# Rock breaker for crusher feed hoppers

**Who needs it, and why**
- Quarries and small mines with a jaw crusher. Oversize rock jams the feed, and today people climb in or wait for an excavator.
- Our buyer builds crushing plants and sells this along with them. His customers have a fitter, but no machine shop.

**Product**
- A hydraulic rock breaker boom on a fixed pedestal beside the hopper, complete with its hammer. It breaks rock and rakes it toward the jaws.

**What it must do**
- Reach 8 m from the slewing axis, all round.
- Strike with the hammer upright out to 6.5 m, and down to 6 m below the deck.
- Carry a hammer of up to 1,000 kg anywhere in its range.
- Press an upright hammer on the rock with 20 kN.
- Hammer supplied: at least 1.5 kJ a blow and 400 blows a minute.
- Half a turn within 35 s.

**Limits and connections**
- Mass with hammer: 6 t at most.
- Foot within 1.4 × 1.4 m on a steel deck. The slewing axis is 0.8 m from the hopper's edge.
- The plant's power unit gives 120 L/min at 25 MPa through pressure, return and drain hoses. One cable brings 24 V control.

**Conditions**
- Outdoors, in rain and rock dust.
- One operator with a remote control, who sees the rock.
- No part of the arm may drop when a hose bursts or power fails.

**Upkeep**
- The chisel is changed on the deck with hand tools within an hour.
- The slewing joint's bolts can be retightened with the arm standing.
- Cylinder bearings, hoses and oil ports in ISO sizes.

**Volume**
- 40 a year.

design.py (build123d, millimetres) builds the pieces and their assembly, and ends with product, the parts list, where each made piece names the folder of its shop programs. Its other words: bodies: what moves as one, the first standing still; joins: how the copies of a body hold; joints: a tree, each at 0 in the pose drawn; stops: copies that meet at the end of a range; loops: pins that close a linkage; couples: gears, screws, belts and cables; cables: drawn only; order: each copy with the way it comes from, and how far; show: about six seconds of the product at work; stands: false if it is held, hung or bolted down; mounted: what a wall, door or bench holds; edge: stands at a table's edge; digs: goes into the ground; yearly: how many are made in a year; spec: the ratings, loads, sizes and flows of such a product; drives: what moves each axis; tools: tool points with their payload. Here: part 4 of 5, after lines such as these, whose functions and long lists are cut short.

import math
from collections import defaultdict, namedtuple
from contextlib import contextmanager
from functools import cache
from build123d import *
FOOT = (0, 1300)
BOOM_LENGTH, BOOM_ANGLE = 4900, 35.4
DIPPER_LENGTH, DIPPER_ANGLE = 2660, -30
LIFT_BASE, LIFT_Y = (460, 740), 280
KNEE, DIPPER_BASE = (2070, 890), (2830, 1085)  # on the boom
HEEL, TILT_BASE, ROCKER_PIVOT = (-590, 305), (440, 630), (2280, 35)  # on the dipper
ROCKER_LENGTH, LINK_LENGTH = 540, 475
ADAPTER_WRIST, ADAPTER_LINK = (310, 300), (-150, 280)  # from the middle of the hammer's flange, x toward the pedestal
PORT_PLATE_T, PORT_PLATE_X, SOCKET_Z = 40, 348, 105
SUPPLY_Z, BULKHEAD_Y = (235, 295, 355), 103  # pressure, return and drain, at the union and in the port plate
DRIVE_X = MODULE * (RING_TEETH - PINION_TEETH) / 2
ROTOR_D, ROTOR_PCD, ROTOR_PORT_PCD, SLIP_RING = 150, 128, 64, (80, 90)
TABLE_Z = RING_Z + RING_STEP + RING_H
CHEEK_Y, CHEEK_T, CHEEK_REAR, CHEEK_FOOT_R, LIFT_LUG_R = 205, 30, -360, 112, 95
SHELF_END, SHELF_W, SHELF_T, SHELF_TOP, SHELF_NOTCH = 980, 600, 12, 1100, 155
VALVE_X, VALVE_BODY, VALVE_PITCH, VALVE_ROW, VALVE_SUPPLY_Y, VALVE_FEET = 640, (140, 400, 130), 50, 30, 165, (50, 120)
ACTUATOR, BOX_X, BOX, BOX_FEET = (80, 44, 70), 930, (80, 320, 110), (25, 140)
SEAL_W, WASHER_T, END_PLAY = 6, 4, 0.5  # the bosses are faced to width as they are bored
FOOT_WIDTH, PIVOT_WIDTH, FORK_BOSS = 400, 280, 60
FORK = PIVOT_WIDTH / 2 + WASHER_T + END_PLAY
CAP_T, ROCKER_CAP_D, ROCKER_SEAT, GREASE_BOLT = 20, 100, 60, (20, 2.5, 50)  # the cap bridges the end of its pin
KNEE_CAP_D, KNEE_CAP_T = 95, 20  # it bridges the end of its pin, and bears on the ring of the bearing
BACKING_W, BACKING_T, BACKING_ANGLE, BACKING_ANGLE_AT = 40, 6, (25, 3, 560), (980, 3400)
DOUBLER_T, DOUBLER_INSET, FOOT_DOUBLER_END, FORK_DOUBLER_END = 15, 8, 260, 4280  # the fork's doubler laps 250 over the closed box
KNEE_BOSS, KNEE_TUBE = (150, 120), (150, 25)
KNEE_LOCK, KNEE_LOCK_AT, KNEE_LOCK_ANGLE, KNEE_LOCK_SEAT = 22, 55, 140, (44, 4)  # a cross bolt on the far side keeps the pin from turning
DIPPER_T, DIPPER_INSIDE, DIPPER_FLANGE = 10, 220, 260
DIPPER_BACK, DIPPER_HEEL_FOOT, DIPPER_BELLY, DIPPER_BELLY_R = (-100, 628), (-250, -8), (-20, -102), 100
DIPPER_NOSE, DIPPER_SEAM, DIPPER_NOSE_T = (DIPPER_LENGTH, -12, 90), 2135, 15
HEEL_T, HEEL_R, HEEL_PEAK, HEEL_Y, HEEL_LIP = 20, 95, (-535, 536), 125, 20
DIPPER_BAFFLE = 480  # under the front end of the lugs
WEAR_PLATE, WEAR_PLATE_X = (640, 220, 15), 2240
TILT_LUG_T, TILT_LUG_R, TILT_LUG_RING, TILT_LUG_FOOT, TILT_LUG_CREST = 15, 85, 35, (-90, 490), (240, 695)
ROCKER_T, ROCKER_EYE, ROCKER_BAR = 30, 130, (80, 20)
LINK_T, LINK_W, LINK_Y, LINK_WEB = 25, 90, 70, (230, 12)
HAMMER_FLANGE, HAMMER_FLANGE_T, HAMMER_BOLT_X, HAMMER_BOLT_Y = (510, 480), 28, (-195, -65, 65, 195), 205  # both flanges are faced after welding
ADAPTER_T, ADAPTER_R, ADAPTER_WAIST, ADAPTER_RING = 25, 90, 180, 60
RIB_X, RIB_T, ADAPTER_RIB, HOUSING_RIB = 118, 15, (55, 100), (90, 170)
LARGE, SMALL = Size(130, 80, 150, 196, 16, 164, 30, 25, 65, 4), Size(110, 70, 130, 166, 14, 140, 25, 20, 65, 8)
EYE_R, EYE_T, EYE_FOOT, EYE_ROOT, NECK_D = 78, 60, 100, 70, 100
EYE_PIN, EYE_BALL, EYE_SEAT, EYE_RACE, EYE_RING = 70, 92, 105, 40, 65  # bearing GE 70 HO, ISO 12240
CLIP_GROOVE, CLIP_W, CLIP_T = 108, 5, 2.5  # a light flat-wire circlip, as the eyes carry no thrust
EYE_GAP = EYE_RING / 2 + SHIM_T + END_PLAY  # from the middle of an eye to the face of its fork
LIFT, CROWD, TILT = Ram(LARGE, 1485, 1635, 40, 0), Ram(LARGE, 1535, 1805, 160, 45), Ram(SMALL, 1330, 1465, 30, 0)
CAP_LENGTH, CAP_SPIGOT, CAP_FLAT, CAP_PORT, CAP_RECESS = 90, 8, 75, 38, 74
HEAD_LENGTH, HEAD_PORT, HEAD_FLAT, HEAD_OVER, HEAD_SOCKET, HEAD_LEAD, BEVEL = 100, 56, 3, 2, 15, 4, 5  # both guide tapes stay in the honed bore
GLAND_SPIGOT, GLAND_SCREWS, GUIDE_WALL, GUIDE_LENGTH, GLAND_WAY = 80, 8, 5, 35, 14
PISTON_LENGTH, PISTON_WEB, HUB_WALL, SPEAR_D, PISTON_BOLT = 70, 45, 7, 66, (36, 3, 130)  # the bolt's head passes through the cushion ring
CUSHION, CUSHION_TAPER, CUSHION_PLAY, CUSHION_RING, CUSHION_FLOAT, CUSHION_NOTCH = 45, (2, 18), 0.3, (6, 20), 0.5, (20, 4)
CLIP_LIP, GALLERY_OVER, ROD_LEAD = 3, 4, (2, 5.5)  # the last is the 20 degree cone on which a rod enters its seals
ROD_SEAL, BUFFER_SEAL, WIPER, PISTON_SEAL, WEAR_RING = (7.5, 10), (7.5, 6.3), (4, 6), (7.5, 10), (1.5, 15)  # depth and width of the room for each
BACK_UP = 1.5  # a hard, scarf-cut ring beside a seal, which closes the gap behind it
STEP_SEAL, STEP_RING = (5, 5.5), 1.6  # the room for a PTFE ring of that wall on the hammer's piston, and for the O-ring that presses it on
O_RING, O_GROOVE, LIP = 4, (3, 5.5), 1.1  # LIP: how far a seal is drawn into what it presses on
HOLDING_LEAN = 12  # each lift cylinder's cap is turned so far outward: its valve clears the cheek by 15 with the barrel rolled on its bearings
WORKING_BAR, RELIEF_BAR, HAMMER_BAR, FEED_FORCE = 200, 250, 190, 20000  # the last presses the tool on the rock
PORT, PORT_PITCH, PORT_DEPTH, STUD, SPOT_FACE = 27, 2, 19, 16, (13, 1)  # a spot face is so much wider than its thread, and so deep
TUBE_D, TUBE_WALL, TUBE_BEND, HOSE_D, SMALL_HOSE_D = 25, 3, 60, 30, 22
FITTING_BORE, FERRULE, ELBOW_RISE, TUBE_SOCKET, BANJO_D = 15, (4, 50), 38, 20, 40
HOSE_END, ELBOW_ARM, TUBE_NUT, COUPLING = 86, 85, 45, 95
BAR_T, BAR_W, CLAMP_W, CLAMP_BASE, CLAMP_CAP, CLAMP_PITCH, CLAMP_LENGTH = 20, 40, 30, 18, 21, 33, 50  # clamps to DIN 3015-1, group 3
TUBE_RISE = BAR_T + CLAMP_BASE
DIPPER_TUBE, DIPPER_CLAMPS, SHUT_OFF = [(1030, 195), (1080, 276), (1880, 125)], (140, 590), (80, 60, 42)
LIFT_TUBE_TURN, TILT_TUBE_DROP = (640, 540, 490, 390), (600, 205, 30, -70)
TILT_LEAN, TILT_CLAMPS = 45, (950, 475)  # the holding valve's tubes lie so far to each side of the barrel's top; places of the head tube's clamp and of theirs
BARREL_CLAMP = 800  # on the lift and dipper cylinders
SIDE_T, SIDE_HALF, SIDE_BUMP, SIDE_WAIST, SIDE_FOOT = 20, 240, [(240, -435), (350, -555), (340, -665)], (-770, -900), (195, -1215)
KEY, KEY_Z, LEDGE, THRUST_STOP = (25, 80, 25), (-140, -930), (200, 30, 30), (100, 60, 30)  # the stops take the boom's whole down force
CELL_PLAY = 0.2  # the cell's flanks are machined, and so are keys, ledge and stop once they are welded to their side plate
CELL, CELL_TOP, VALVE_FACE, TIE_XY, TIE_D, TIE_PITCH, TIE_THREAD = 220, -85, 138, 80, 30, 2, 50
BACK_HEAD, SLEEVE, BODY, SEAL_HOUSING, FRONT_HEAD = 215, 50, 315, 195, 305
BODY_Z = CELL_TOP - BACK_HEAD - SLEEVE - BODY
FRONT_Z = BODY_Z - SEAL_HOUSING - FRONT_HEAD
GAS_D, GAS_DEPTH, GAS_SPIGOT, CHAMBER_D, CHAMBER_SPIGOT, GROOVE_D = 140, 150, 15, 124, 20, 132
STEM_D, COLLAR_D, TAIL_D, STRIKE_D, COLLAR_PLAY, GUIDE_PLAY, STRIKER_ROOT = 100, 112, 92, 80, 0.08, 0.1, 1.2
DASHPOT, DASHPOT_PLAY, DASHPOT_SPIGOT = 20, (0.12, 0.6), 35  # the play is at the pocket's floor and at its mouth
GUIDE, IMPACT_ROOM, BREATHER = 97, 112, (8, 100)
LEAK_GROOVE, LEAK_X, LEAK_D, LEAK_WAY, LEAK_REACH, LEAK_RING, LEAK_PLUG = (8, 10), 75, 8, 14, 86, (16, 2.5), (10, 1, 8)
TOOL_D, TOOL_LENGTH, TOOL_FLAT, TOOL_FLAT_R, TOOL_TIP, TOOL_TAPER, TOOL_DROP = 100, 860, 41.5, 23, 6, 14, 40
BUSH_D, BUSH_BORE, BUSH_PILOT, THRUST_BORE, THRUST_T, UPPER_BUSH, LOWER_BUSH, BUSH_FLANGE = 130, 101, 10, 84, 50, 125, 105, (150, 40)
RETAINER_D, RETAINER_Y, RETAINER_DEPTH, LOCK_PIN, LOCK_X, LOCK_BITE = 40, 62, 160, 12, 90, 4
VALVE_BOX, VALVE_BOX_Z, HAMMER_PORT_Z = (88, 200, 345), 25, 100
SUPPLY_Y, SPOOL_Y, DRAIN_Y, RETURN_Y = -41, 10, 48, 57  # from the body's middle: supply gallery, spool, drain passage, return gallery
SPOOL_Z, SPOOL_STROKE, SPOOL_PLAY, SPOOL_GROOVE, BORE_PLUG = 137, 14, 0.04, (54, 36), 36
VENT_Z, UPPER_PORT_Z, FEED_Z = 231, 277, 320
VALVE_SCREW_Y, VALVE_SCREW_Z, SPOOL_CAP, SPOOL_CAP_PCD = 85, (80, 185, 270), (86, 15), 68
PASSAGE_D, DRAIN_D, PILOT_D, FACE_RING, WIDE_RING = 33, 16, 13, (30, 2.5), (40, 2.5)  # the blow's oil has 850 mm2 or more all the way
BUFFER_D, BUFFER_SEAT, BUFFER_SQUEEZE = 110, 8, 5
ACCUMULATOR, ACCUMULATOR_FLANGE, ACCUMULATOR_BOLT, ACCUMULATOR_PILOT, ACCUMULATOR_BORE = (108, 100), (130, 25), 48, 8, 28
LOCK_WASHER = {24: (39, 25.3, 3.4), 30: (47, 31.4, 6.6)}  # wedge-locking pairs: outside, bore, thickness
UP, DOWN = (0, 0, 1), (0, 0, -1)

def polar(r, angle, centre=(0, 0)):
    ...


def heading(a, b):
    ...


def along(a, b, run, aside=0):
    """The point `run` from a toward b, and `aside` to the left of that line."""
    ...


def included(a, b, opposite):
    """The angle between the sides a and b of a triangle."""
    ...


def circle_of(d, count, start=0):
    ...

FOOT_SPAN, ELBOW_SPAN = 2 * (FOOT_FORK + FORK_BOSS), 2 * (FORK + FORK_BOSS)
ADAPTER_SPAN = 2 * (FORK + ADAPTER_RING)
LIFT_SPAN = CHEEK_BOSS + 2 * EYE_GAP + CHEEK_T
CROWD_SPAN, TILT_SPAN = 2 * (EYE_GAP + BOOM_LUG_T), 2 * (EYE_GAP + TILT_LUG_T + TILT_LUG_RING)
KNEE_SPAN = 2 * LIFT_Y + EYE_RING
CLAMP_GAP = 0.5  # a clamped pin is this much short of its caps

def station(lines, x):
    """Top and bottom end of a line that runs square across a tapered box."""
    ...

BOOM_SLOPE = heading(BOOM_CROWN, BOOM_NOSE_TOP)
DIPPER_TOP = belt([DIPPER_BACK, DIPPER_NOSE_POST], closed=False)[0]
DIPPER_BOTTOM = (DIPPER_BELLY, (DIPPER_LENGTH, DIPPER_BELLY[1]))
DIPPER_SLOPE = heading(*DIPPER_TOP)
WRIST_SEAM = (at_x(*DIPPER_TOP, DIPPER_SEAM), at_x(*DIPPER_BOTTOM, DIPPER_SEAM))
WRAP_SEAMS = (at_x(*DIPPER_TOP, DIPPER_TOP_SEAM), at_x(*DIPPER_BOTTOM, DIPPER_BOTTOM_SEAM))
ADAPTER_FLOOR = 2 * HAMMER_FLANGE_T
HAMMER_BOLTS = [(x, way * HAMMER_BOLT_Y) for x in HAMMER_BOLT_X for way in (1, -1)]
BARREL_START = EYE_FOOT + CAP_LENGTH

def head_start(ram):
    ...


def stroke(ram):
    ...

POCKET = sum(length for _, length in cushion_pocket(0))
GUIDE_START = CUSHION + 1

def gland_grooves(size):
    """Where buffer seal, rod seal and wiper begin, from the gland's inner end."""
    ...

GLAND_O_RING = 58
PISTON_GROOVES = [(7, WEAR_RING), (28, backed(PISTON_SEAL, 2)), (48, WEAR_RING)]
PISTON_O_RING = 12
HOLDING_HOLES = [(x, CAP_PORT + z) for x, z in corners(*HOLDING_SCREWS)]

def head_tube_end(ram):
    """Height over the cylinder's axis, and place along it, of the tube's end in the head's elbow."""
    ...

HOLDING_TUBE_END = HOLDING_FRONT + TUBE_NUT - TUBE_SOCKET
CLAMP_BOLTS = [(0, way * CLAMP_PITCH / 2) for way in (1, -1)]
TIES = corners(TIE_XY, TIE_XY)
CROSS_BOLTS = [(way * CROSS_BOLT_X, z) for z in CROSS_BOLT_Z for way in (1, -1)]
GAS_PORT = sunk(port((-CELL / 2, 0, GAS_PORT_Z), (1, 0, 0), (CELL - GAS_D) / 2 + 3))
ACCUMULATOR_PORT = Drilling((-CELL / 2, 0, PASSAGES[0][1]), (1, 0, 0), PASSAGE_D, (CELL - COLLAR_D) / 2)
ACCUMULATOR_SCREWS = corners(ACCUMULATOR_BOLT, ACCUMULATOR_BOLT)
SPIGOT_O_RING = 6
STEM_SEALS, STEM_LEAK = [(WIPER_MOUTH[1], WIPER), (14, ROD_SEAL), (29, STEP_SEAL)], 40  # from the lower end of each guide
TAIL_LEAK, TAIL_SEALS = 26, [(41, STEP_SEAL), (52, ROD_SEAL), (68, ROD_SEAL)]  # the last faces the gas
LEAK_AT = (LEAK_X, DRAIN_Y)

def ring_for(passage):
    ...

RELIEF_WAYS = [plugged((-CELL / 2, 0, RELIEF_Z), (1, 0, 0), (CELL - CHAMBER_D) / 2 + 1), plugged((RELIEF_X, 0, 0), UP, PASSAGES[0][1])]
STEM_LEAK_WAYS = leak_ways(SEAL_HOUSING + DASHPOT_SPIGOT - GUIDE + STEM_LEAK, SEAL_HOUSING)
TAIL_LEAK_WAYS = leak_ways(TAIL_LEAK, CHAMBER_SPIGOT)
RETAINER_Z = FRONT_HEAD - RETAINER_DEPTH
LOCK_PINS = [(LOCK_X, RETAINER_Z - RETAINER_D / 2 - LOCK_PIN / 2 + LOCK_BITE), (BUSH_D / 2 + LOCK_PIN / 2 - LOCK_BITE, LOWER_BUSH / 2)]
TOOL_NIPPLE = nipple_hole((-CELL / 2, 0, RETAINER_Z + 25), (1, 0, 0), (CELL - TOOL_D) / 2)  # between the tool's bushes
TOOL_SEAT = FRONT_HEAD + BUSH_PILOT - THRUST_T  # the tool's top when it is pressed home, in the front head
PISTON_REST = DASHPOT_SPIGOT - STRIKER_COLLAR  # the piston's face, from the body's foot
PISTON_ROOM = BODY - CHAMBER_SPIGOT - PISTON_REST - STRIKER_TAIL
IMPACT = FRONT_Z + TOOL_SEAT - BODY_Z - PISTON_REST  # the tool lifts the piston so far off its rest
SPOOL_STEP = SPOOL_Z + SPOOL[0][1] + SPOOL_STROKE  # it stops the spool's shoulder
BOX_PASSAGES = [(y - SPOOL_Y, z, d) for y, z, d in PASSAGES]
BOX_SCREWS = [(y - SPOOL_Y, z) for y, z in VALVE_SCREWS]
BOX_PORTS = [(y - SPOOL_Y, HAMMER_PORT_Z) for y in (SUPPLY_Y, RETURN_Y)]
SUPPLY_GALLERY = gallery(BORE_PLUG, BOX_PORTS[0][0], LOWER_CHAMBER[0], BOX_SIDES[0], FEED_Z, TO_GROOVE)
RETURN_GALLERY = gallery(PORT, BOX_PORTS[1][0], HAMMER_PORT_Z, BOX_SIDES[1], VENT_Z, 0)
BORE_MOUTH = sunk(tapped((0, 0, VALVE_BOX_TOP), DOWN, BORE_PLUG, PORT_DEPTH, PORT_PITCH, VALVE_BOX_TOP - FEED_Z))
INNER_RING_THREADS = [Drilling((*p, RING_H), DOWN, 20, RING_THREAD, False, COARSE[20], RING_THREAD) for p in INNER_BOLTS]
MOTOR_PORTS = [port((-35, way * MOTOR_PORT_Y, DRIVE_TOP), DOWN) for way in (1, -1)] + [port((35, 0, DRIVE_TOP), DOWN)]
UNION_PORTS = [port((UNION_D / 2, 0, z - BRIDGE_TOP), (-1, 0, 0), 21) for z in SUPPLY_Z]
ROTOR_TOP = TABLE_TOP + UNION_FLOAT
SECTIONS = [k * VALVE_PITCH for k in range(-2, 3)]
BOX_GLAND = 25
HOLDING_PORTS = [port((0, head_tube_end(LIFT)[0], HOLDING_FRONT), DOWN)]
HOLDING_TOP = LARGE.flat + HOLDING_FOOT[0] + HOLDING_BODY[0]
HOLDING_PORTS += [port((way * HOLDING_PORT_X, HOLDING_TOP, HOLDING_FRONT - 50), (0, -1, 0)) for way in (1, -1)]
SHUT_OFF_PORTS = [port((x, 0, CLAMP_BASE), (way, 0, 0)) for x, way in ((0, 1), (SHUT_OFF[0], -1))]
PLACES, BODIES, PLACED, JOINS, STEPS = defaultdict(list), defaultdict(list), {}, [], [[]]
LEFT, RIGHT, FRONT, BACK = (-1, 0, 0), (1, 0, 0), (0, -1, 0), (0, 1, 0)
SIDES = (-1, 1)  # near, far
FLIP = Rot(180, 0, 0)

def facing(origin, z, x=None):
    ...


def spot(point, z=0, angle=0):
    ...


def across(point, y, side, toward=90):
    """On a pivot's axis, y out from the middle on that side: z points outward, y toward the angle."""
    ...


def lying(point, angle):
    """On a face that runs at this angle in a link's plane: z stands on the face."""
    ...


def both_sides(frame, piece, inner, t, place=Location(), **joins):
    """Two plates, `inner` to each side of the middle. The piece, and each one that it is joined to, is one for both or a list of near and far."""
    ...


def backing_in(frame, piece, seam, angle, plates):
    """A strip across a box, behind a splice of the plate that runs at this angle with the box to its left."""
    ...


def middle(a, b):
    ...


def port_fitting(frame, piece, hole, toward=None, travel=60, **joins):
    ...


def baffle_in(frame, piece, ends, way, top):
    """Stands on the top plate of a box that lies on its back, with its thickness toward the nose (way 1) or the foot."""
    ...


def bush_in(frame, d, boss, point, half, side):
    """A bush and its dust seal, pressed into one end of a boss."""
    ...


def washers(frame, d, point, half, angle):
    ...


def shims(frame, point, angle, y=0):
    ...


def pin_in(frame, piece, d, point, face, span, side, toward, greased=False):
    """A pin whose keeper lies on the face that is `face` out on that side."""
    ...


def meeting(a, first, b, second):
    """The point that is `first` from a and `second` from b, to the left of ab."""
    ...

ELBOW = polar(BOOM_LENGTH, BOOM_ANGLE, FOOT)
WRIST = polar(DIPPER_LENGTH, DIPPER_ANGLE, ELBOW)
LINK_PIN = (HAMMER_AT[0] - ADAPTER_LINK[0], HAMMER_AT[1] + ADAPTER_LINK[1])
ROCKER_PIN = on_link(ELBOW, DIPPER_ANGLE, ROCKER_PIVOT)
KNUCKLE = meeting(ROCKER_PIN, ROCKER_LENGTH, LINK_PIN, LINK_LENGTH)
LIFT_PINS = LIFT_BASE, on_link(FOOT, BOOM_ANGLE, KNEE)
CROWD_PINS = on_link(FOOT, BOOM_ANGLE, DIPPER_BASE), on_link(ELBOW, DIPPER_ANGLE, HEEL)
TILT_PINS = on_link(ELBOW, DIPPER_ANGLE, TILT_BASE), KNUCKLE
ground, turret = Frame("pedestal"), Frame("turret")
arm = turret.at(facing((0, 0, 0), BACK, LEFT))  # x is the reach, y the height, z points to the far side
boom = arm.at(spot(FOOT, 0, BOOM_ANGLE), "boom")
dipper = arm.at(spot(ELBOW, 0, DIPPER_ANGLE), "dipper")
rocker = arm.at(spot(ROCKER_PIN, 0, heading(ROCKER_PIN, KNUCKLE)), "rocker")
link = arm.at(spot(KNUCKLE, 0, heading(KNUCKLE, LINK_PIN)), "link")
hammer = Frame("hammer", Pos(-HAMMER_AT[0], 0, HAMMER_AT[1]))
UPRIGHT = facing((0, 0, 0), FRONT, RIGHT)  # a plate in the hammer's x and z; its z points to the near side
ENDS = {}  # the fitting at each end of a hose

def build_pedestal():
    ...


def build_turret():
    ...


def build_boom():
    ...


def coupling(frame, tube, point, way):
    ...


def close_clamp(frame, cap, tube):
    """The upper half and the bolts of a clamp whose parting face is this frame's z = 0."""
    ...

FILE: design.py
def build_dipper():
    half, wrist = DIPPER_INSIDE / 2, (DIPPER_LENGTH, 0)
    tube_way = heading(DIPPER_TUBE[1], DIPPER_TUBE[2])
    seats = [*(along(*DIPPER_TUBE[1:], run) for run in DIPPER_CLAMPS), polar(SHUT_OFF[0] / 2, tube_way, DIPPER_TUBE[2])]
    pads = {side: [dipper.at(across(p, half + DIPPER_T, side, tube_way + 90 * side)) for p in seats] for side in SIDES}
    with boom.group("dipper", RIGHT, 900):
        top = dipper.put("Dipper top")
        wrap = dipper.put("Dipper nose wrap", weld=[top])
        backing_in(dipper, "Dipper flange backing", WRAP_SEAMS[0], DIPPER_SLOPE + 180, [top, wrap])
        backing = backing_in(dipper, "Dipper flange backing", WRAP_SEAMS[1], 0, [wrap])
        webs = [baffle_in(dipper, "Dipper end plate", (DIPPER_BACK, DIPPER_HEEL_FOOT), 1, top),
                baffle_in(dipper, "Dipper baffle", station((DIPPER_TOP, DIPPER_BOTTOM), DIPPER_BAFFLE), -1, top)]
        walls = both_sides(dipper, ["Dipper side", "Far dipper side"], half, DIPPER_T, weld=[top, wrap, *webs])
        noses = both_sides(dipper, "Dipper nose side", half, DIPPER_NOSE_T, weld=[wrap, walls])
        for side, wall, nose in zip(SIDES, walls, noses):
            dipper.put("Dipper side backing", spot(middle(*WRIST_SEAM), half - BACKING_T if side > 0 else -half, 90), LEFT, 500, weld=[wall, nose])
        bottom = dipper.put("Dipper bottom", way=FRONT, weld=[wrap, *walls, webs[0], backing])
        heels = both_sides(dipper, "Heel plate", half + DIPPER_T - HEEL_T, HEEL_T, weld=[walls, webs[0]])
        for side, heel in zip(SIDES, heels):
            dipper.put("Heel boss", across(HEEL, EYE_GAP, side, -50), (0, 0, side), weld=[heel])
        dipper.put("Heel roof", way=BACK, weld=[*heels, top, webs[0]])
        pivots = [("Elbow boss", 80, (0, 0), walls), ("Wrist boss", 70, ROCKER_PIVOT, noses), ("Wrist boss", 70, wrist, noses)]
        bosses = [dipper.put(piece, spot(point, -PIVOT_WIDTH / 2), weld=plates) for piece, _, point, plates in pivots]
        dipper.put("Wear plate", lying((WEAR_PLATE_X, DIPPER_BELLY[1] - DIPPER_T), 180), FRONT, weld=[wrap])
        for side, ear in zip(SIDES, both_sides(dipper, "Dipper lug", EYE_GAP, TILT_LUG_T, weld=[top])):
            dipper.put("Dipper lug ring", across(TILT_BASE, EYE_GAP + TILT_LUG_T, side, DIPPER_SLOPE + 180), (0, 0, side), weld=[ear])
        for side, wall in zip(SIDES, walls):
            for pad in pads[side]:
                pad.put("Clamp pad", weld=[wall])
        for side in SIDES:
            for boss, (_, d, point, _) in zip(bosses, pivots):
                bush_in(dipper, d, boss, point, PIVOT_WIDTH / 2, side)
            pipe_dipper(side, pads[side])
    washers(boom, 80, (BOOM_LENGTH, 0), PIVOT_WIDTH / 2, 0)
    pin_in(boom, "Elbow pin", 80, (BOOM_LENGTH, 0), ELBOW_SPAN / 2, ELBOW_SPAN, -1, 170, greased=True)


def pipe_dipper(side, pads):
    """The hammer's line down one side, and its shut-off valve."""
    y = side * (DIPPER_INSIDE / 2 + DIPPER_T + TUBE_RISE)
    for pad in pads[:-1]:
        pad.put("Clamp base", Pos(0, 0, TUBE_RISE) * FLIP, travel=60)
    tube = dipper.put("Dipper hammer tube", Pos(0, 0, y), (0, 0, side), 100)
    for pad in pads[:-1]:
        close_clamp(pad.at(Pos(0, 0, TUBE_RISE)), "Clamp cap", tube)
    inlet = coupling(dipper, tube, (*DIPPER_TUBE[0], y), (*polar(1, heading(*DIPPER_TUBE[1::-1])), 0))
    valve = pads[-1].at(Pos(-SHUT_OFF[0] / 2, 0, BAR_T))
    with valve.group(f"shut-off valve {side}", RIGHT, 25):
        valve.put("Shut-off valve")
        port_fitting(valve, "Tube stud", SHUT_OFF_PORTS[0], BACK, crimp=[tube])
        ENDS["dipper", side] = inlet, port_fitting(valve, "Hose bend", SHUT_OFF_PORTS[1], (0, -side, 0))
    pads[-1].screw("Shut-off bolt", [(*p, BAR_T + SHUT_OFF[2]) for p in CLAMP_BOLTS], 80)


Fitted = namedtuple("Fitted", "case ram length bodies pair")
CYLINDERS = {}

def build_cylinder(name, kind, ram, pins, bodies, y=0):
    """Its frame has z along the rod, y toward the ports and x toward the near side."""
    size, grade = ram.size, "Large" if ram.size is LARGE else "Small"
    length, angle = math.dist(*pins), heading(*pins)
    case = arm.at(facing((*pins[0], y), (*polar(1, angle), 0), DOWN), f"{name} barrel")
    runner = case.at(Pos(0, 0, length - ram.closed), f"{name} rod")
    piston_z, gland_z = BARREL_START + CAP_SPIGOT, head_start(ram) + HEAD_LENGTH - GLAND_SPIGOT
    turn = 180 if ram is LIFT else 0
    head, rear = case.at(Pos(0, 0, head_start(ram)) * Rot(0, 0, turn)), case.at(Rot(0, 0, HOLDING_LEAN * y / LIFT_Y))
    eyes = [case.at(facing((0, 0, 0), LEFT, UP)), runner.at(facing((0, 0, ram.closed), RIGHT, DOWN))]

    def bearing(frame, ring, body):
        race = frame.copy("Bearing race")
        frame.step([race, frame.at(Location(), body).copy("Bearing ball")], travel=80)
        JOINS.append([race, ring, "press"])
        frame.spring_in("Circlip", Pos(0, 0, EYE_RACE / 2))
        frame.at(facing((0, EYE_R, 0), BACK)).screw("Grease nipple", [(0, 0, 0)], 30)

    def cushion(mouth, which):
        """A floating ring on its seat, and its circlip; this frame's z points out of their pocket."""
        mouth.put(f"{which} cushion ring", Pos(0, 0, -POCKET), travel=60)
        mouth.spring_in(f"{which} cushion clip", Pos(0, 0, -CLIP_LIP - CLIP_T))
    with case.group(f"{name} cylinder", BACK if ram is not LIFT else FRONT, 500):
        tube = case.put(f"{kind} barrel", Pos(0, 0, BARREL_START))
        head.put(f"{grade} head", weld=[tube])
        places = [(TILT_CLAMPS[0], turn), *((TILT_CLAMPS[1], way * TILT_LEAN) for way in SIDES)] if ram is TILT else [(BARREL_CLAMP, turn)]
        saddles = [case.at(Pos(0, 0, z) * Rot(0, 0, about)) for z, about in places]
        for seat in saddles:
            seat.put("Tube saddle" if ram is TILT else "Large tube saddle", Pos(0, 0, -CLAMP_W / 2), BACK, 60, weld=[tube])
        with case.group(f"{name} cap", DOWN, 100):
            cap = rear.put(f"{grade} cap", Pos(0, 0, EYE_FOOT))
            eye = eyes[0].put("Cylinder eye", Pos(0, 0, -EYE_T / 2), LEFT, weld=[cap])
            cushion(case.at(Pos(0, 0, piston_z)), "Cap")
        JOINS.append([tube, cap, "weld"])
        bearing(eyes[0], eye, bodies[0])
        with case.group(f"{name} rod", UP, ram.front):
            neck = runner.put(f"{kind} neck", Pos(0, 0, ram.closed - EYE_FOOT - ram.neck))
            eye = eyes[1].put("Cylinder eye", Pos(0, 0, -EYE_T / 2), LEFT, weld=[neck])
            runner.put(f"{kind} rod", Pos(0, 0, piston_z + PISTON_WEB), DOWN, weld=[neck])
            bearing(eyes[1], eye, bodies[1])
            seat = case.at(Pos(0, 0, gland_z))
            with case.group(f"{name} gland", DOWN, ram.front):
                cover = seat.put(f"{grade} gland")
                seat.put(f"{grade} guide bush", Pos(0, 0, GUIDE_START), DOWN, 100, press=[cover])
                cushion(seat.at(FLIP), grade)
                for piece, (z, _) in zip(("buffer seal", "rod seal", "wiper"), gland_grooves(size)):
                    seat.spring_in(f"{grade} {piece}", Pos(0, 0, z))
                seat.spring_in(f"{grade} rod back-up", Pos(0, 0, gland_grooves(size)[1][0] + ROD_SEAL[1]))
                seat.spring_in(f"{grade} gland ring", Pos(0, 0, GLAND_O_RING + O_GROOVE[1] / 2))
                seat.spring_in(f"{grade} gland back-up", Pos(0, 0, GLAND_O_RING + O_GROOVE[1]))
            seat = runner.at(Pos(0, 0, piston_z))
            with case.group(f"{name} piston", DOWN, 100):
                piston = seat.put(f"{kind if ram.stop else grade} piston", Pos(0, 0, -CUSHION))
                behind, groove, ahead = (z for z, _ in PISTON_GROOVES)
                for piece, z in (("piston seal", groove + BACK_UP), ("piston back-up", groove), ("piston back-up", groove + BACK_UP + PISTON_SEAL[1]),
                                 ("wear ring", behind), ("wear ring", ahead)):
                    seat.spring_in(f"{grade} {piece}", Pos(0, 0, z))
                seat.spring_in(f"{grade} rod ring", Pos(0, 0, PISTON_WEB + PISTON_O_RING + O_GROOVE[1] / 2))
            seat.at(FLIP).screw("Piston bolt", [(0, 0, CUSHION)])
        case.screw_circle(f"{grade} gland screw", [(*p, gland_z + GLAND_SPIGOT + size.flange) for p in circle_of(size.pcd, GLAND_SCREWS, 22.5)], 70)
        elbow = head.at(facing((0, size.head / 2 - HEAD_FLAT, HEAD_PORT), BACK, DOWN)).put("Tube elbow", travel=60)
        clamps = [seat.at(facing((0, head_tube_end(ram)[0], 0), BACK, UP)) for seat in saddles]
        clamps[0].put("Black clamp base", FLIP, travel=60)
        lines, ENDS[name] = pipe_holding_valve(name, case, rear, elbow, ram, clamps[1:])
        for clamp, run in zip(clamps, lines):
            close_clamp(clamp, "Black clamp cap", run)
    CYLINDERS[name] = Fitted(case, ram, length, bodies, [tube, piston])


def pipe_holding_valve(name, case, rear, elbow, ram, clamps):
    if ram is LIFT:
        tube = case.put(f"{name.capitalize()} tube", way=DOWN, travel=25, crimp=[elbow])
    elif ram is TILT:
        tube = case.put("Tilt head tube", way=DOWN, travel=25, crimp=[elbow])
    else:
        tube = case.put("Dipper cylinder tube", Pos(0, head_tube_end(ram)[0], HOLDING_TUBE_END), DOWN, 25, crimp=[elbow])
    with case.group(f"{name} valve", DOWN, 25):
        rear.put("Holding valve")
        rear.put("Face ring", facing((0, LARGE.flat + 0.4 * FACE_RING[1], EYE_FOOT + CAP_PORT), BACK), FRONT, 20)
        port_fitting(rear, "Tube stud", HOLDING_PORTS[0], RIGHT, crimp=[tube])
    top = rear.at(facing((0, HOLDING_TOP, EYE_FOOT), BACK, LEFT))
    top.screw("Holding valve screw", [(x, z, 0) for x, z in HOLDING_HOLES])
    if ram is TILT:
        tubes, ends = pipe_tilt(case, rear, clamps)
        return [tube, *tubes], ends
    return [tube], [port_fitting(rear, "Hose elbow", hole, DOWN) for hole in HOLDING_PORTS[1:]]


def pipe_tilt(case, rear, clamps):
    """From the holding valve to the hoses beside the dipper; each tube goes in with the lower half of its clamp."""
    tubes, out = [], polar(1, 45)
    for side, hole, piece, clamp in zip((1, -1), HOLDING_PORTS[1:], ("Near tilt tube", "Far tilt tube"), clamps):
        toward = (side * out[0], 0, out[1])
        elbow = port_fitting(rear, "Tube elbow", hole, toward)
        with case.group(piece.lower(), toward, 25):
            tubes.append(case.put(piece, crimp=[elbow]))
            clamp.put("Black clamp base", FLIP, DOWN, 60)
    drop, x, _, end = TILT_TUBE_DROP
    return tubes, [coupling(case, tube, (way * x, end, drop), FRONT) for tube, way in zip(tubes, (1, -1))]


def build_lift():
    for name, side in (("near lift", -1), ("far lift", 1)):
        build_cylinder(name, "Lift", LIFT, LIFT_PINS, ("turret", "boom"), side * LIFT_Y)
        shims(arm, LIFT_BASE, 0, side * LIFT_Y)
        pin_in(arm, "Lift pin", 70, LIFT_BASE, LIFT_Y + EYE_GAP + CHEEK_T, LIFT_SPAN, side, -90)
    boom.put("Knee pin", across(KNEE, CLAMP_GAP - KNEE_SPAN / 2, 1, KNEE_LOCK_ANGLE), travel=700)
    lock, reach = boom.at(across(KNEE, KNEE_SPAN / 2 - EYE_RING - KNEE_LOCK_AT, 1, KNEE_LOCK_ANGLE)), KNEE_BOSS[0] / 2 - KNEE_LOCK_SEAT[1]
    for piece, way in (("Knee lock bolt", 1), ("Knee lock nut", -1)):
        lock.at(facing((0, way * reach, 0), (0, way, 0))).screw(piece, [(0, 0, 0)], 200)
    for side in SIDES:
        end = boom.at(across(KNEE, KNEE_SPAN / 2, side))
        end.put("Knee cap", travel=60)
        end.screw("Knee bolt", [(0, 0, KNEE_CAP_T)], 80)


def build_linkage():
    build_cylinder("dipper", "Dipper", CROWD, CROWD_PINS, ("boom", "dipper"))
    shims(boom, DIPPER_BASE, BOOM_SLOPE + 135)
    shims(dipper, HEEL, 150)
    pin_in(boom, "Boom lug pin", 70, DIPPER_BASE, CROWD_SPAN / 2, CROWD_SPAN, 1, BOOM_SLOPE + 200)
    pin_in(dipper, "Heel pin", 70, HEEL, HEEL_Y, 2 * HEEL_Y, -1, -50)
    build_cylinder("tilt", "Tilt", TILT, TILT_PINS, ("dipper", "rocker"))
    shims(dipper, TILT_BASE, DIPPER_SLOPE + 90)
    pin_in(dipper, "Dipper lug pin", 70, TILT_BASE, TILT_SPAN / 2, TILT_SPAN, -1, DIPPER_SLOPE + 180)
    with link.group("link", RIGHT):
        boss = link.put("Wrist boss", Pos(LINK_LENGTH, 0, -PIVOT_WIDTH / 2))
        web = link.put("Link web", lying((LINK_LENGTH / 2, -LINK_WEB[1] / 2), 0), BACK)
        walls = both_sides(link, "Link side", LINK_Y, LINK_T, weld=[boss, web])
        knuckles = [link.put("Knuckle boss", across((0, 0), EYE_GAP, side), LEFT, weld=[wall]) for side, wall in zip(SIDES, walls)]
        for side, knuckle in zip(SIDES, knuckles):
            bush_in(link, 70, knuckle, (0, 0), PIVOT_WIDTH / 2, side)
            bush_in(link, 70, boss, (LINK_LENGTH, 0), PIVOT_WIDTH / 2, side)
    shims(link, (0, 0), 90)
    pins = [(0, 0), (ROCKER_LENGTH, 0)]
    for point in pins:
        rocker.put("Rocker pin", spot(point, CLAMP_GAP - FORK - ROCKER_T), travel=400)
        for side in SIDES:
            rocker.put("Thrust washer 70", across(point, PIVOT_WIDTH / 2 + END_PLAY / 2, side), (0, 0, side), 60)
    for side in SIDES:
        with rocker.group(f"rocker {side}", (0, 0, side), 100):
            bar = rocker.put("Rocker bar", Pos(0, 0, side * (FORK + ROCKER_T / 2) - ROCKER_BAR[1] / 2))
            for point in pins:
                rocker.put("Rocker eye", across(point, FORK, side), weld=[bar])
    for point in pins:
        for side in SIDES:
            end = rocker.at(across(point, FORK + ROCKER_T, side))
            end.put("Rocker cap", travel=60)
            end.screw("Grease bolt", [(0, 0, CAP_T)], 80)


def rib_at(x, y, z, side, way):
    """A rib that stands out to that side from (x, y, z), and runs up (way 1) or down."""
    return facing((x - side * way * RIB_T / 2, side * y, z), (side * way, 0, 0), (0, side, 0))


def build_adapter():
    flat, pins = hammer.at(UPRIGHT), {ADAPTER_WRIST: 200, ADAPTER_LINK: -20}
    with hammer.group("adapter", DOWN):
        base = hammer.put("Adapter base", Pos(0, 0, HAMMER_FLANGE_T))
        cheeks = both_sides(flat, "Adapter cheek", FORK, ADAPTER_T, weld=[base])
        for side, cheek in zip(SIDES, cheeks):
            for x in (-RIB_X, RIB_X):
                hammer.put("Adapter rib", rib_at(x, FORK + ADAPTER_T, ADAPTER_FLOOR, -side, 1), (0, -side, 0), weld=[base, cheek])
        doublers = both_sides(flat, "Adapter doubler", FORK + ADAPTER_T, DOUBLER_T, weld=[cheeks])
        for side, cheek, doubler in zip(SIDES, cheeks, doublers):
            for point, toward in pins.items():
                flat.put("Adapter keeper ring" if side < 0 else "Adapter ring", across(point, FORK, side, toward), (0, 0, side), weld=[cheek, doubler])
    for point, toward in pins.items():
        washers(flat, 70, point, PIVOT_WIDTH / 2, 90)
        pin_in(flat, "Adapter pin", 70, point, ADAPTER_SPAN / 2, ADAPTER_SPAN, -1, toward, greased=True)


def build_power_cell():
    front, body = hammer.at(Pos(0, 0, FRONT_Z)), hammer.at(Pos(0, 0, BODY_Z))
    head = front.put("Front head")
    front.put("Upper tool bush", Pos(0, 0, FRONT_HEAD + BUSH_PILOT - UPPER_BUSH), press=[head])
    front.put("Lower tool bush", Pos(0, 0, -BUSH_FLANGE[1]), DOWN, press=[head])
    front.at(Location(), "tool").put("Tool", Pos(0, 0, TOOL_SEAT - TOOL_DROP - TOOL_LENGTH), DOWN, 400)
    for side in SIDES:
        front.put("Retainer pin", facing((-CELL / 2, side * RETAINER_Y, RETAINER_Z), RIGHT), RIGHT)
    for x, z in LOCK_PINS:
        front.put("Lock pin", facing((x, 10 - CELL / 2, z), BACK), BACK, press=[head])
    port_fitting(front, "Grease nipple", TOOL_NIPPLE)
    front.screw("Tie rod", [(*p, FRONT_HEAD - TIE_THREAD) for p in TIES])
    ring = SPIGOT_O_RING + O_GROOVE[1] / 2
    with body.group("seal housing", UP, 900):
        body.put("Seal housing", Pos(0, 0, -SEAL_HOUSING))
        port_fitting(body.at(Pos(0, 0, -SEAL_HOUSING)), "Leak plug", STEM_LEAK_WAYS[0])
        body.spring_in("Stem buffer ring", Pos(0, 0, DASHPOT_SPIGOT - GUIDE + STEM_SEALS[2][0] + STEP_SEAL[1] / 2))
        for piece, (z, (_, width)) in zip(("Stem wiper", "Stem seal", "Stem buffer seal"), STEM_SEALS):
            body.spring_in(piece, Pos(0, 0, DASHPOT_SPIGOT - GUIDE + z + width) * FLIP)
        body.spring_in("Chamber back-up", Pos(0, 0, SPIGOT_O_RING))
        body.spring_in("Chamber ring", Pos(0, 0, ring + BACK_UP))
    body.put("Leak ring", Pos(*LEAK_AT, -0.4 * LEAK_RING[1]), travel=20)
    with body.group("hammer body", UP, 700):
        body.put("Hammer body")
        for thread, _ in RELIEF_WAYS:
            port_fitting(body, "Leak plug", thread)
    body.put("Leak ring", Pos(*LEAK_AT, BODY - 0.4 * LEAK_RING[1]), travel=20)
    body.at(Location(), "piston").put("Hammer piston", Pos(0, 0, PISTON_REST), travel=900)
    with body.group("sleeve", UP, 400):
        sleeve = body.at(Pos(0, 0, BODY - CHAMBER_SPIGOT))
        sleeve.put("Piston sleeve")
        port_fitting(sleeve, "Leak plug", TAIL_LEAK_WAYS[0])
        sleeve.spring_in("Tail buffer ring", Pos(0, 0, TAIL_SEALS[0][0] + STEP_SEAL[1] / 2))
        for piece, (z, _) in zip(("Tail buffer seal", "Tail seal", "Tail seal"), TAIL_SEALS):
            sleeve.spring_in(piece, Pos(0, 0, z))
        sleeve.spring_in("Chamber ring", Pos(0, 0, ring))
        sleeve.spring_in("Chamber back-up", Pos(0, 0, SPIGOT_O_RING + O_GROOVE[1]))
        sleeve.spring_in("Gas ring", Pos(0, 0, CHAMBER_SPIGOT + SLEEVE + ring))
    back = body.at(Pos(0, 0, BODY + SLEEVE))
    back.put("Back head")
    back.screw("Tie washer", [(*p, BACK_HEAD) for p in TIES], 60)
    back.screw("Tie nut", [(*p, BACK_HEAD + LOCK_WASHER[TIE_D][2]) for p in TIES], 60)
    port_fitting(back, "Gas valve", GAS_PORT)
    seat = body.at(facing(ACCUMULATOR_PORT.at, LEFT, BACK))
    seat.put("Wide face ring", Pos(0, 0, -0.4 * WIDE_RING[1]), travel=20)
    seat.put("Accumulator", travel=60)
    seat.screw("Accumulator screw", [(*p, ACCUMULATOR_FLANGE[1]) for p in ACCUMULATOR_SCREWS], 200)
    t = VALVE_BOX[0]
    box = body.at(Pos(VALVE_FACE + t / 2, SPOOL_Y, 0))
    with box.group("valve box", RIGHT):
        box.put("Valve box")
        box.at(Location(), "spool").put("Spool", Pos(0, 0, SPOOL_Z), DOWN)
        cap = box.at(Pos(0, 0, VALVE_BOX_Z - SPOOL_CAP[1]))
        with cap.group("spool cap", DOWN, 150):
            cap.put("Spool cap")
            cap.spring_in("Spool cap back-up", Pos(0, 0, SPOOL_CAP[1] + SPIGOT_O_RING))
            cap.spring_in("Spool cap ring", Pos(0, 0, SPOOL_CAP[1] + ring + BACK_UP))
        cap.at(FLIP).screw("Spool cap screw", [(*p, 0) for p in circle_of(SPOOL_CAP_PCD, 4, 45)], 60)
        for piece, holes in (("Bore plug", [BORE_MOUTH, *SUPPLY_GALLERY]), ("Port plug", RETURN_GALLERY)):
            for hole in holes:
                port_fitting(box, piece, hole)
        for y, z, d in BOX_PASSAGES:
            box.put("Wide face ring" if d == PASSAGE_D else "Face ring", facing((0.4 * ring_for(d)[1] - t / 2, y, z), RIGHT), LEFT, 20)
    face = box.at(facing((t / 2, 0, 0), RIGHT, BACK))
    face.screw("Valve box screw", [(*p, 0) for p in BOX_SCREWS])
    ENDS["hammer"] = face.screw("Hose end", [(*p, 0) for p in BOX_PORTS], 60)


def build_hammer():
    flat, half = hammer.at(UPRIGHT), CELL / 2
    with hammer.group("hammer", DOWN):
        build_power_cell()
        for side in SIDES:
            def inside(x, z, t):
                return Pos(x, side * (half - t / 2) + t / 2, z) * UPRIGHT
            with hammer.group(f"housing side {side}", (0, side, 0)):
                wall = hammer.put("Hammer side", inside(0, 0, -SIDE_T) * Pos(0, 0, -SIDE_T))
                flange = hammer.put("Hammer flange", Rot(0, 0, 90 - 90 * side), weld=[wall])
                for x in (-RIB_X, RIB_X):
                    hammer.put("Housing rib", rib_at(x, half + SIDE_T, 0, side, -1), (0, side, 0), weld=[wall, flange])
                for z in KEY_Z:
                    for way in (1, -1):
                        hammer.put("Housing key", inside(way * (half + KEY[0] / 2 + CELL_PLAY), z, KEY[2]), (0, -side, 0), weld=[wall])
                hammer.put("Housing ledge", inside(0, FRONT_Z - LEDGE[1] / 2, LEDGE[2]), (0, -side, 0), weld=[wall])
                hammer.put("Housing stop", inside(0, CELL_TOP + 2 * CELL_PLAY + THRUST_STOP[1] / 2, THRUST_STOP[2]), (0, -side, 0), weld=[wall])
                if side > 0:
                    for point in CROSS_BOLTS:
                        flat.put("Spacer", spot(point, -half), weld=[wall])
        flat.at(Pos(0, 0, -half - SIDE_T) * Rot(0, 180, 0)).screw("Cross bolt", [(*p, 0) for p in CROSS_BOLTS], 350)
        flat.screw("Cross nut", [(*p, half + SIDE_T) for p in CROSS_BOLTS], 80)
        hammer.put("Top buffer", Pos(0, 0, CELL_TOP - BUFFER_SEAT))
    hammer.at(FLIP).screw("Flange washer", [(*p, 0) for p in HAMMER_BOLTS], 30)
    hammer.at(FLIP).screw("Flange bolt", [(*p, LOCK_WASHER[24][2]) for p in HAMMER_BOLTS], 100)


for build in (build_pedestal, build_turret, build_boom, build_lift, build_dipper, build_linkage, build_adapter, build_hammer):
    build()


# ---------------------------------------------------------------- hoses and cables
def mouth(name):
    """Body, point and outward direction where a hose enters this fitting."""
    frame, piece = PLACED[name], name.rpartition("-")[0]
    rise, angle, length = {"Hose elbow": (ELBOW_RISE, 90, ELBOW_ARM), "Hose bend": (ELBOW_RISE, 45, ELBOW_ARM),
                           "Tube coupling": (0, 0, COUPLING - TUBE_SOCKET)}.get(piece, (0, 0, HOSE_END))
    z, x = polar(1, angle)
    run = length - TUBE_SOCKET / 2
    return frame.body, Vector(frame.point(x * run, 0, rise + z * run)), Vector(frame.way(x, 0, z))


def via(frame, *points):
    return [(frame.body, Vector(frame.point(*point)), None) for point in points]


def line(d, start, between, end):
    """A hose or cable between two ends (body, point, outward direction), smooth through the points between."""
    stops = [start, *between, (*end[:2], -end[2])]
    rows = []
    for k, (body, point, way) in enumerate(stops):
        if way is None:
            way = ((point - stops[k - 1][1]).normalized() + (stops[k + 1][1] - point).normalized()).normalized()
        rows.append([body, [round(v, 1) for v in point], [round(v, 3) for v in way]])
    return {"d": d, "finish": "black rubber", "through": rows}


def hose(start, between, end, d=HOSE_D):
    return line(d, mouth(start), between, mouth(end))


def lead(frame, point, way):
    return frame.body, Vector(frame.point(*point)), Vector(frame.way(*way))


def supply_lines():
    """Pressure, return and drain: over the deck to the port plate, round the union into its ports, and on to the valve bank and the motor's case."""
    lines = [hose(start, via(ground, (90, 130, z), *((*polar(145, angle, (-75, 27)), z) for angle in range(90, 270, 30))), end)
             for start, z, end in zip(ENDS["bulkhead"], SUPPLY_Z, ENDS["union in"])]
    for k, name in enumerate(ENDS["site"]):
        lines.append(line(HOSE_D, mouth(name), [], lead(ground, (880 + 80 * k, BULKHEAD_Y + 50 * k, HOSE_D / 2 + 1), (-1, -0.3, 0))))
    for side, start, end in zip(SIDES, ENDS["union out"][:0:-1], ENDS["valve"][10:]):
        lines.append(hose(start, via(turret, (50, side * 85, 805), (190, side * 145, 830), (380, side * 160, 815), (560, side * 165, 860)), end))
    drain = via(turret, (412, -32, 1478), (482, -102, 1478), (512, -134, 1388), (495, -115, 1250),
                (452, -80, 1094), (380, -135, 940), (200, -105, 890), (75, -30, 830))
    return [*lines, hose(ENDS["motor"][2], drain, ENDS["union out"][0], SMALL_HOSE_D)]


def turret_lines():
    """From the valve bank to the slew motor, and through the manifold to both lift cylinders.
    The loops outside the cheeks pay out as the boom comes down."""
    lines = []
    for k in range(2):
        loop = via(turret, (580 + 50 * k, 100, 1450 + 40 * k), (430 + 10 * k, 80 - 70 * k, 1530 + 90 * k))
        lines.append(hose(ENDS["valve"][8 + k], loop, ENDS["motor"][k], SMALL_HOSE_D))
        loop = via(turret, (650 + 60 * k, -230, 1440), (720 + 60 * k, -380, 1300), (765 + 56 * k, -380, 1100))
        lines.append(hose(ENDS["valve"][k], loop, ENDS["manifold"][k]))
        for side, name in zip(SIDES, ("near lift", "far lift")):
            y = mouth(ENDS[name][k])[1].Y
            loop = via(turret, (670 + 20 * k, side * (335 + 40 * k), 1040), (560 + 20 * k, side * (440 + 40 * k), 900), (300, side * (480 + 40 * k), 680 + 35 * k),
                       (20, y + side * 100, 615 + 35 * k), (-220, y + side * 15, 720))
            lines.append(hose(ENDS["manifold", side][k], loop, ENDS[name][k]))
    return lines


def control_lines():
    """Socket, slip ring, junction box, and a lead to each valve actuator."""
    box, z = turret.at(Pos(BOX_X, 0, SHELF_TOP)), VALVE_BODY[2] / 2
    route = via(turret, (0, 0, 760), (80, 50, 880), (200, 110, 880), (400, 160, 900), (700, 240, 950), (890, 330, 1030), (BOX_X, 310, 1140))
    lines = [line(14, lead(ground, (SLIP_RING[0] / 2, 0, SOCKET_Z), RIGHT), [], lead(ground, (PORT_PLATE_X, 0, SOCKET_Z), LEFT)),
             line(14, lead(turret, (0, 0, ROTOR_TOP), UP), route, lead(box, (0, BOX[1] / 2 + BOX_GLAND, BOX[2] / 2), BACK))]
    for y in SECTIONS:
        actuator = lead(turret, (VALVE_X + VALVE_BODY[0] / 2 + ACTUATOR[0], y, SHELF_TOP + z), RIGHT)
        lines.append(line(8, lead(box, (-BOX[0] / 2 - BOX_GLAND, y, z), LEFT), [], actuator))
    return lines


def arm_lines():
    """The loops across the boom's foot, the dipper cylinder's base, the elbow and the wrist.
    The dipper cylinder's two bow apart, and keep a tenth of their length to spare as the barrel rocks."""
    lines = []
    for k, side in enumerate(SIDES):
        for n, name in enumerate(("hammer", "dipper", "tilt")):
            start = ENDS["valve"][2 + 2 * n + k]
            y, feed = mouth(ENDS["boom", name, side][0])[1].Y, SECTIONS[1 + n]
            out = 40 * (k + side if y * feed < 0 else k)  # a hose that changes sides passes over or under the others
            # Each bows back over the shelf, so that it still arches over the slew motor with the boom right down
            arch = via(turret, (690 + 60 * k, feed, 1520), (865 + out, feed, 1760), (840 + out, (feed + y) / 2, 1990),
                       (600, y, 2070 + out), (320, y, 2000 + 2 * out))
            lines.append(hose(start, arch, ENDS["boom", name, side][0]))
        loop = via(boom, *((x, y, side * aside) for x, y, aside in ((2050, 1265, 70), (2270, 1370, 170), (2450, 1430, 215), (2640, 1385, 165), (2800, 1305, 70))))
        lines.append(hose(ENDS["boom", "dipper", side][1], loop, ENDS["dipper"][k]))
        elbow = arm.at(Location(), "dipper")
        loop = via(elbow, *((*p, side * 180) for p in ((4030, 4320), (4190, 4200), (4350, 3930), (4565, 3765), (4825, 3710))))
        lines.append(hose(ENDS["boom", "hammer", side][1], loop, ENDS["dipper", side][0]))
        loop = via(boom, (4660, 350, side * 145), (4830, 250, side * 215))
        loop += via(elbow, *((*p, side * 220) for p in ((4060, 4290), (4205, 4150), (4300, 3875), (4440, 3695), (4700, 3620), (4930, 3710))))
        lines.append(hose(ENDS["boom", "tilt", side][1], loop, ENDS["tilt"][k]))
        loop = via(elbow, (5790, 2920, side * 185), (5735, 2660, side * 170))
        loop += via(arm.at(Location(), "hammer"), (5635, 2345, side * 140), (5640, 2115, side * 110), (5790, 1945, side * 80), (6025, 1905, side * 55))
        lines.append(hose(ENDS["dipper", side][1], loop, ENDS["hammer"][k]))
    return lines


# ---------------------------------------------------------------- motion
def swing(pivot, base, eye, ram):
    a, b = math.dist(pivot, base), math.dist(pivot, eye)
    return [included(a, b, length) - included(a, b, math.dist(base, eye)) for length in (ram.closed + 1, ram.closed + stroke(ram) - 1)]


def tilt_at(turn):
    knuckle = polar(ROCKER_LENGTH, heading(ROCKER_PIN, KNUCKLE) - turn, ROCKER_PIN)
    return heading(WRIST, meeting(knuckle, LINK_LENGTH, WRIST, math.dist(WRIST, LINK_PIN))) - heading(WRIST, LINK_PIN)


def whole(angles):
    return [math.ceil(min(angles)), math.floor(max(angles))]


def hinge(name, on, moves, point, angles=None):
    return {"name": name, "type": "hinge", "on": on, "moves": moves, "at": arm.point(*point), "axis": BACK, **({"range": angles} if angles else {})}


def hammer_slide(name, moves, point, travel):
    """Oil or the rock lifts it from its lower stop."""
    return {"name": name, "type": "slide", "on": "hammer", "moves": moves, "at": hammer.point(*point), "axis": UP, "range": [0, travel], "holds_by": "load"}


def annulus(outer, inner=0):
    return math.pi / 4 * (outer ** 2 - inner ** 2)


def arm_drive(joint, cylinder, pivot, pins, area, speed, gearing=1, **more):
    lever = math.dist(pivot, pins[0]) * abs(polar(1, heading(*pins) - heading(pins[0], pivot))[1])
    rated, peak = (round(bar * area * lever * gearing / 10000, -3) for bar in (WORKING_BAR, RELIEF_BAR))
    return {"joint": joint, "by": CYLINDERS[cylinder].pair, "rated": rated, "peak": peak, "speed": speed, **more}


JOINTS = [{"name": "slew", "type": "hinge", "on": "pedestal", "moves": "turret", "at": [0, 0, TABLE_Z], "axis": UP, "range": [-180, 180]},
          {"name": "pinion", "type": "hinge", "on": "turret", "moves": "pinion", "at": [DRIVE_X, 0, TABLE_Z], "axis": UP},
          hinge("boom", "turret", "boom", FOOT, whole(swing(FOOT, *LIFT_PINS, LIFT))),
          hinge("dipper", "boom", "dipper", ELBOW, whole([-a for a in swing(ELBOW, *CROWD_PINS, CROWD)])),
          hinge("tilt", "dipper", "hammer", WRIST, whole([tilt_at(a) for a in swing(ROCKER_PIN, *TILT_PINS, TILT)])),
          hinge("rocker", "dipper", "rocker", ROCKER_PIN), hinge("link", "rocker", "link", KNUCKLE),
          hammer_slide("blow", "piston", (0, 0, BODY_Z + BODY / 2), PISTON_ROOM),
          hammer_slide("spool", "spool", (VALVE_FACE + VALVE_BOX[0] / 2, SPOOL_Y, BODY_Z + SPOOL_STEP), SPOOL_STROKE),
          {**hammer_slide("tool", "tool", (0, 0, FRONT_Z), TOOL_DROP), "after": {"blow": IMPACT}}]
LOOPS = [{"between": ["link", "hammer"], "at": arm.point(*LINK_PIN), "axis": BACK}]
STOPS = [{"joint": joint, "at": at, "between": pair} for joint, at, pair in (
    ("blow", 0, ["Hammer piston-1", "Seal housing-1"]), ("blow", PISTON_ROOM, ["Hammer piston-1", "Piston sleeve-1"]),
    ("spool", 0, ["Spool-1", "Spool cap-1"]), ("spool", SPOOL_STROKE, ["Spool-1", "Valve box-1"]),
    ("tool", 0, ["Tool-1", "Retainer pin-1"]), ("tool", TOOL_DROP, ["Tool-1", "Upper tool bush-1"]))]
SUPPLY, RETURN = (PLACED[name].point(0, 0, HOSE_END / 2) for name in ENDS["hammer"])

OVER_PISTON = hammer.point(0, COLLAR_D / 2, BODY_Z + UPPER_PORT_Z)
FLOWS = [{"of": "oil", "bar": HAMMER_BAR, "bore": PILOT_D, "in": SUPPLY, "out": OVER_PISTON, "open": {"spool": SPOOL_STROKE}, "shut": {"spool": 0}},
         {"of": "oil", "bar": HAMMER_BAR, "bore": PILOT_D, "in": OVER_PISTON, "out": RETURN, "open": {"spool": 0}, "shut": {"spool": SPOOL_STROKE}}]
for name, (case, ram, length, bodies, _) in CYLINDERS.items():
    JOINTS += [{"name": f"{name} swing", "type": "hinge", "on": bodies[0], "moves": f"{name} barrel", "at": case.point(0, 0), "axis": BACK},
               {"name": f"{name} stroke", "type": "slide", "on": f"{name} barrel", "moves": f"{name} rod", "at": case.point(0, 0, ram.front),
                "axis": case.way(*UP), "range": [round(ram.closed + run - length, 2) for run in (0, stroke(ram))]}]
    LOOPS.append({"between": [f"{name} rod", bodies[1]], "at": case.point(0, 0, length), "axis": BACK})
    FLOWS.append({"of": "oil", "bar": RELIEF_BAR, "bore": FITTING_BORE - 3, "in": case.point(0, ram.size.flat - 2, EYE_FOOT + CAP_PORT),
                  "out": case.point(0, 0, BARREL_START + 2 * CAP_SPIGOT)})

# Slew: 100 cm3 at 160 and 200 bar, through 20:1 and 83:14, at 85 per cent.
# Both lift cylinders drive the boom and make its rating; the near one is named for the pair
DRIVES = [{"joint": "slew", "by": ["Slew drive-1", "Slew pinion-1"], "rated": 25000, "peak": 32000, "speed": 6, "brake": True},
          arm_drive("boom", "near lift", FOOT, LIFT_PINS, 2 * annulus(LARGE.bore), 6, brake=True),
          arm_drive("dipper", "dipper", ELBOW, CROWD_PINS, annulus(LARGE.bore, LARGE.rod), 10, brake=True),
          arm_drive("tilt", "tilt", ROCKER_PIN, TILT_PINS, annulus(SMALL.bore, SMALL.rod), 20, 1 / abs(tilt_at(1)), brake=True)]


# ---------------------------------------------------------------- the list of pieces
RED, BLACK, ZINC = "#dc2f3c paint", "#1b1f29 paint", "zinc steel"
S355, C45, ALLOY, STAINLESS = "structural steel S355", "steel C45", "alloy steel 42CrMo4", "stainless steel 304"
CASE = "case-hardening steel 16MnCr5"
BRONZE = "phosphor bronze"


def threads_of(holes):
    return [{"male": False, "d": h.d, "pitch": h.pitch, "from": list(h.at), "to": list(Vector(h.at) + Vector(h.along) * h.thread)} for h in holes if h.thread]


def male(d, pitch, z0, z1):
    return {"male": True, "d": d, "pitch": pitch, "from": [0, 0, z0], "to": [0, 0, z1]}


def made(names, material, finish):
    return {name: {"folder": name.lower().replace(" ", "_"), "material": material, "finish": finish} for name in names.split(", ")}


def unit(name, kilograms, finish=BLACK, material="steel", holes=()):
    return {"bought": name, "finish": finish, "material": material, "grams": round(1000 * kilograms), **({"threads": threads_of(holes)} if holes else {})}


def fitting(name, kilograms, stud=(PORT, PORT_PITCH, STUD), finish=ZINC):
    return {**unit(name, kilograms, finish), "threads": [male(*stud[:2], 0, -stud[2])]}


def seal(name):
    return unit(f"polyurethane {name}", 0.03, "blue plastic", "TPU")


def nitrile_ring(size):
    """90 Shore A, for mineral oil."""
    return {"bought": f"ORING {size}", "material": "rubber NBR"}


def hard_ring(name, material="acetal (POM)", kilograms=0.005):
    return {**unit(name, kilograms, "brown plastic", material), "flexible": True}


def circlip(bore):
    kilograms = math.pi * (bore - CLIP_W) * CLIP_W * CLIP_T * 7.85e-6
    return {**unit(f"flat-wire circlip for a {bore:g} bore, 5 x 2.5", kilograms, "blackened steel", "spring steel"), "flexible": True}


PIECES = {
    **made("Base plate, Base gusset, Hoop, Cheek, Front web, Rear web, Adapter cheek, Adapter doubler, Adapter rib, Port plate, Bridge, "
           "Ring flange, Turntable, Shelf, Adapter base, Tube saddle, Drum, Brace, Lift lug, Union driver, Lift manifold, "
           "Cheek boss, Adapter ring, Adapter keeper ring, Dipper cylinder tube, Cylinder eye, Large cap, Small cap, Large head, "
           "Small head, Lift barrel, Dipper barrel, Tilt barrel, Lift neck, Dipper neck, Tilt neck, Near lift tube, Far lift tube, "
           "Tilt head tube, Near tilt tube, Far tilt tube, Large tube saddle, Drum rib, Hand hole cover", S355, BLACK),
    **made("Boom lug, Keeper, Rocker cap, Foot boss, Elbow boss, Wrist boss, Knuckle boss, Fork boss, Fork keeper boss, Heel boss, "
           "Knee boss, Dipper lug ring, Rocker eye, Boom foot side, Boom knee side, Boom nose side, Boom rear baffle, Boom knee baffle, "
           "Boom front baffle, Boom end plate, Rear backing strip, Front backing strip, Foot doubler, Nose doubler, Dipper side, "
           "Dipper nose side, Heel plate, Dipper end plate, Dipper baffle, Wear plate, Dipper lug, Rocker bar, Link side, Link web, "
           "Hammer side, Housing rib, Housing key, Housing ledge, Boom foot wrap, Boom knee top, Boom nose top, Boom knee bottom, "
           "Boom nose bottom, Dipper top, Dipper nose wrap, Dipper bottom, Clamp bar, Clamp pad, Hammer flange, Backing angle, Knee tube, "
           "Spacer, Boom dipper tube, Boom hammer tube, Boom tilt tube, Dipper hammer tube, Knee lock boss, Fork doubler, Heel roof, "
           "Housing stop, Far boom knee side, Far dipper side, Boom flange backing, Dipper flange backing, Dipper side backing", S355, RED),
    **made("Eye shim", S355, "steel"),
    **made("Knee cap", S355, ZINC),
    **made("Rating plate", STAINLESS, "stainless steel"),
    **made("Bush 80, Bush 70, Large guide bush, Small guide bush, Thrust washer 80, Thrust washer 70, Cap cushion ring, "
           "Large cushion ring, Small cushion ring", BRONZE, "bronze"),
    **made("Foot pin, Elbow pin, Adapter pin, Lift pin, Boom lug pin, Heel pin, Dipper lug pin, Knee pin, Rocker pin", ALLOY, "steel"),
    **made("Large gland, Small gland", C45, BLACK),
    **made("Large piston, Dipper piston, Small piston", C45, "steel"),
    **made("Lift rod, Dipper rod, Tilt rod", C45, "chrome"),
    **made("Back head, Piston sleeve, Hammer body, Seal housing, Front head, Upper tool bush, Lower tool bush, Retainer pin, Tool, "
           "Tie rod, Valve box, Spool cap", ALLOY, "blackened steel"),
    **made("Hammer piston, Spool", CASE, "steel"),
    "Foot fork boss": {"folder": "fork_boss", "material": S355, "finish": BLACK},
    "Foot keeper boss": {"folder": "fork_keeper_boss", "material": S355, "finish": BLACK},
    "Black keeper": {"folder": "keeper", "material": S355, "finish": BLACK},
    "Inner ring": unit("four-point slewing bearing 1122 x 100, inner teeth m10 z83", 150, holes=INNER_RING_THREADS),
    "Outer ring": unit("four-point slewing bearing 1122 x 100, inner teeth m10 z83", 135),
    "Slew drive": unit("hydraulic slew drive: motor 100 cm3, brake, planetary reducer 20:1, pinion m10 z14", 125, holes=MOTOR_PORTS),
    "Slew pinion": unit("hydraulic slew drive: motor 100 cm3, brake, planetary reducer 20:1, pinion m10 z14", 21, "steel"),
    "Union housing": unit("rotary union, 3 passages, 25 MPa, with 12-way slip ring", 28, holes=UNION_PORTS),
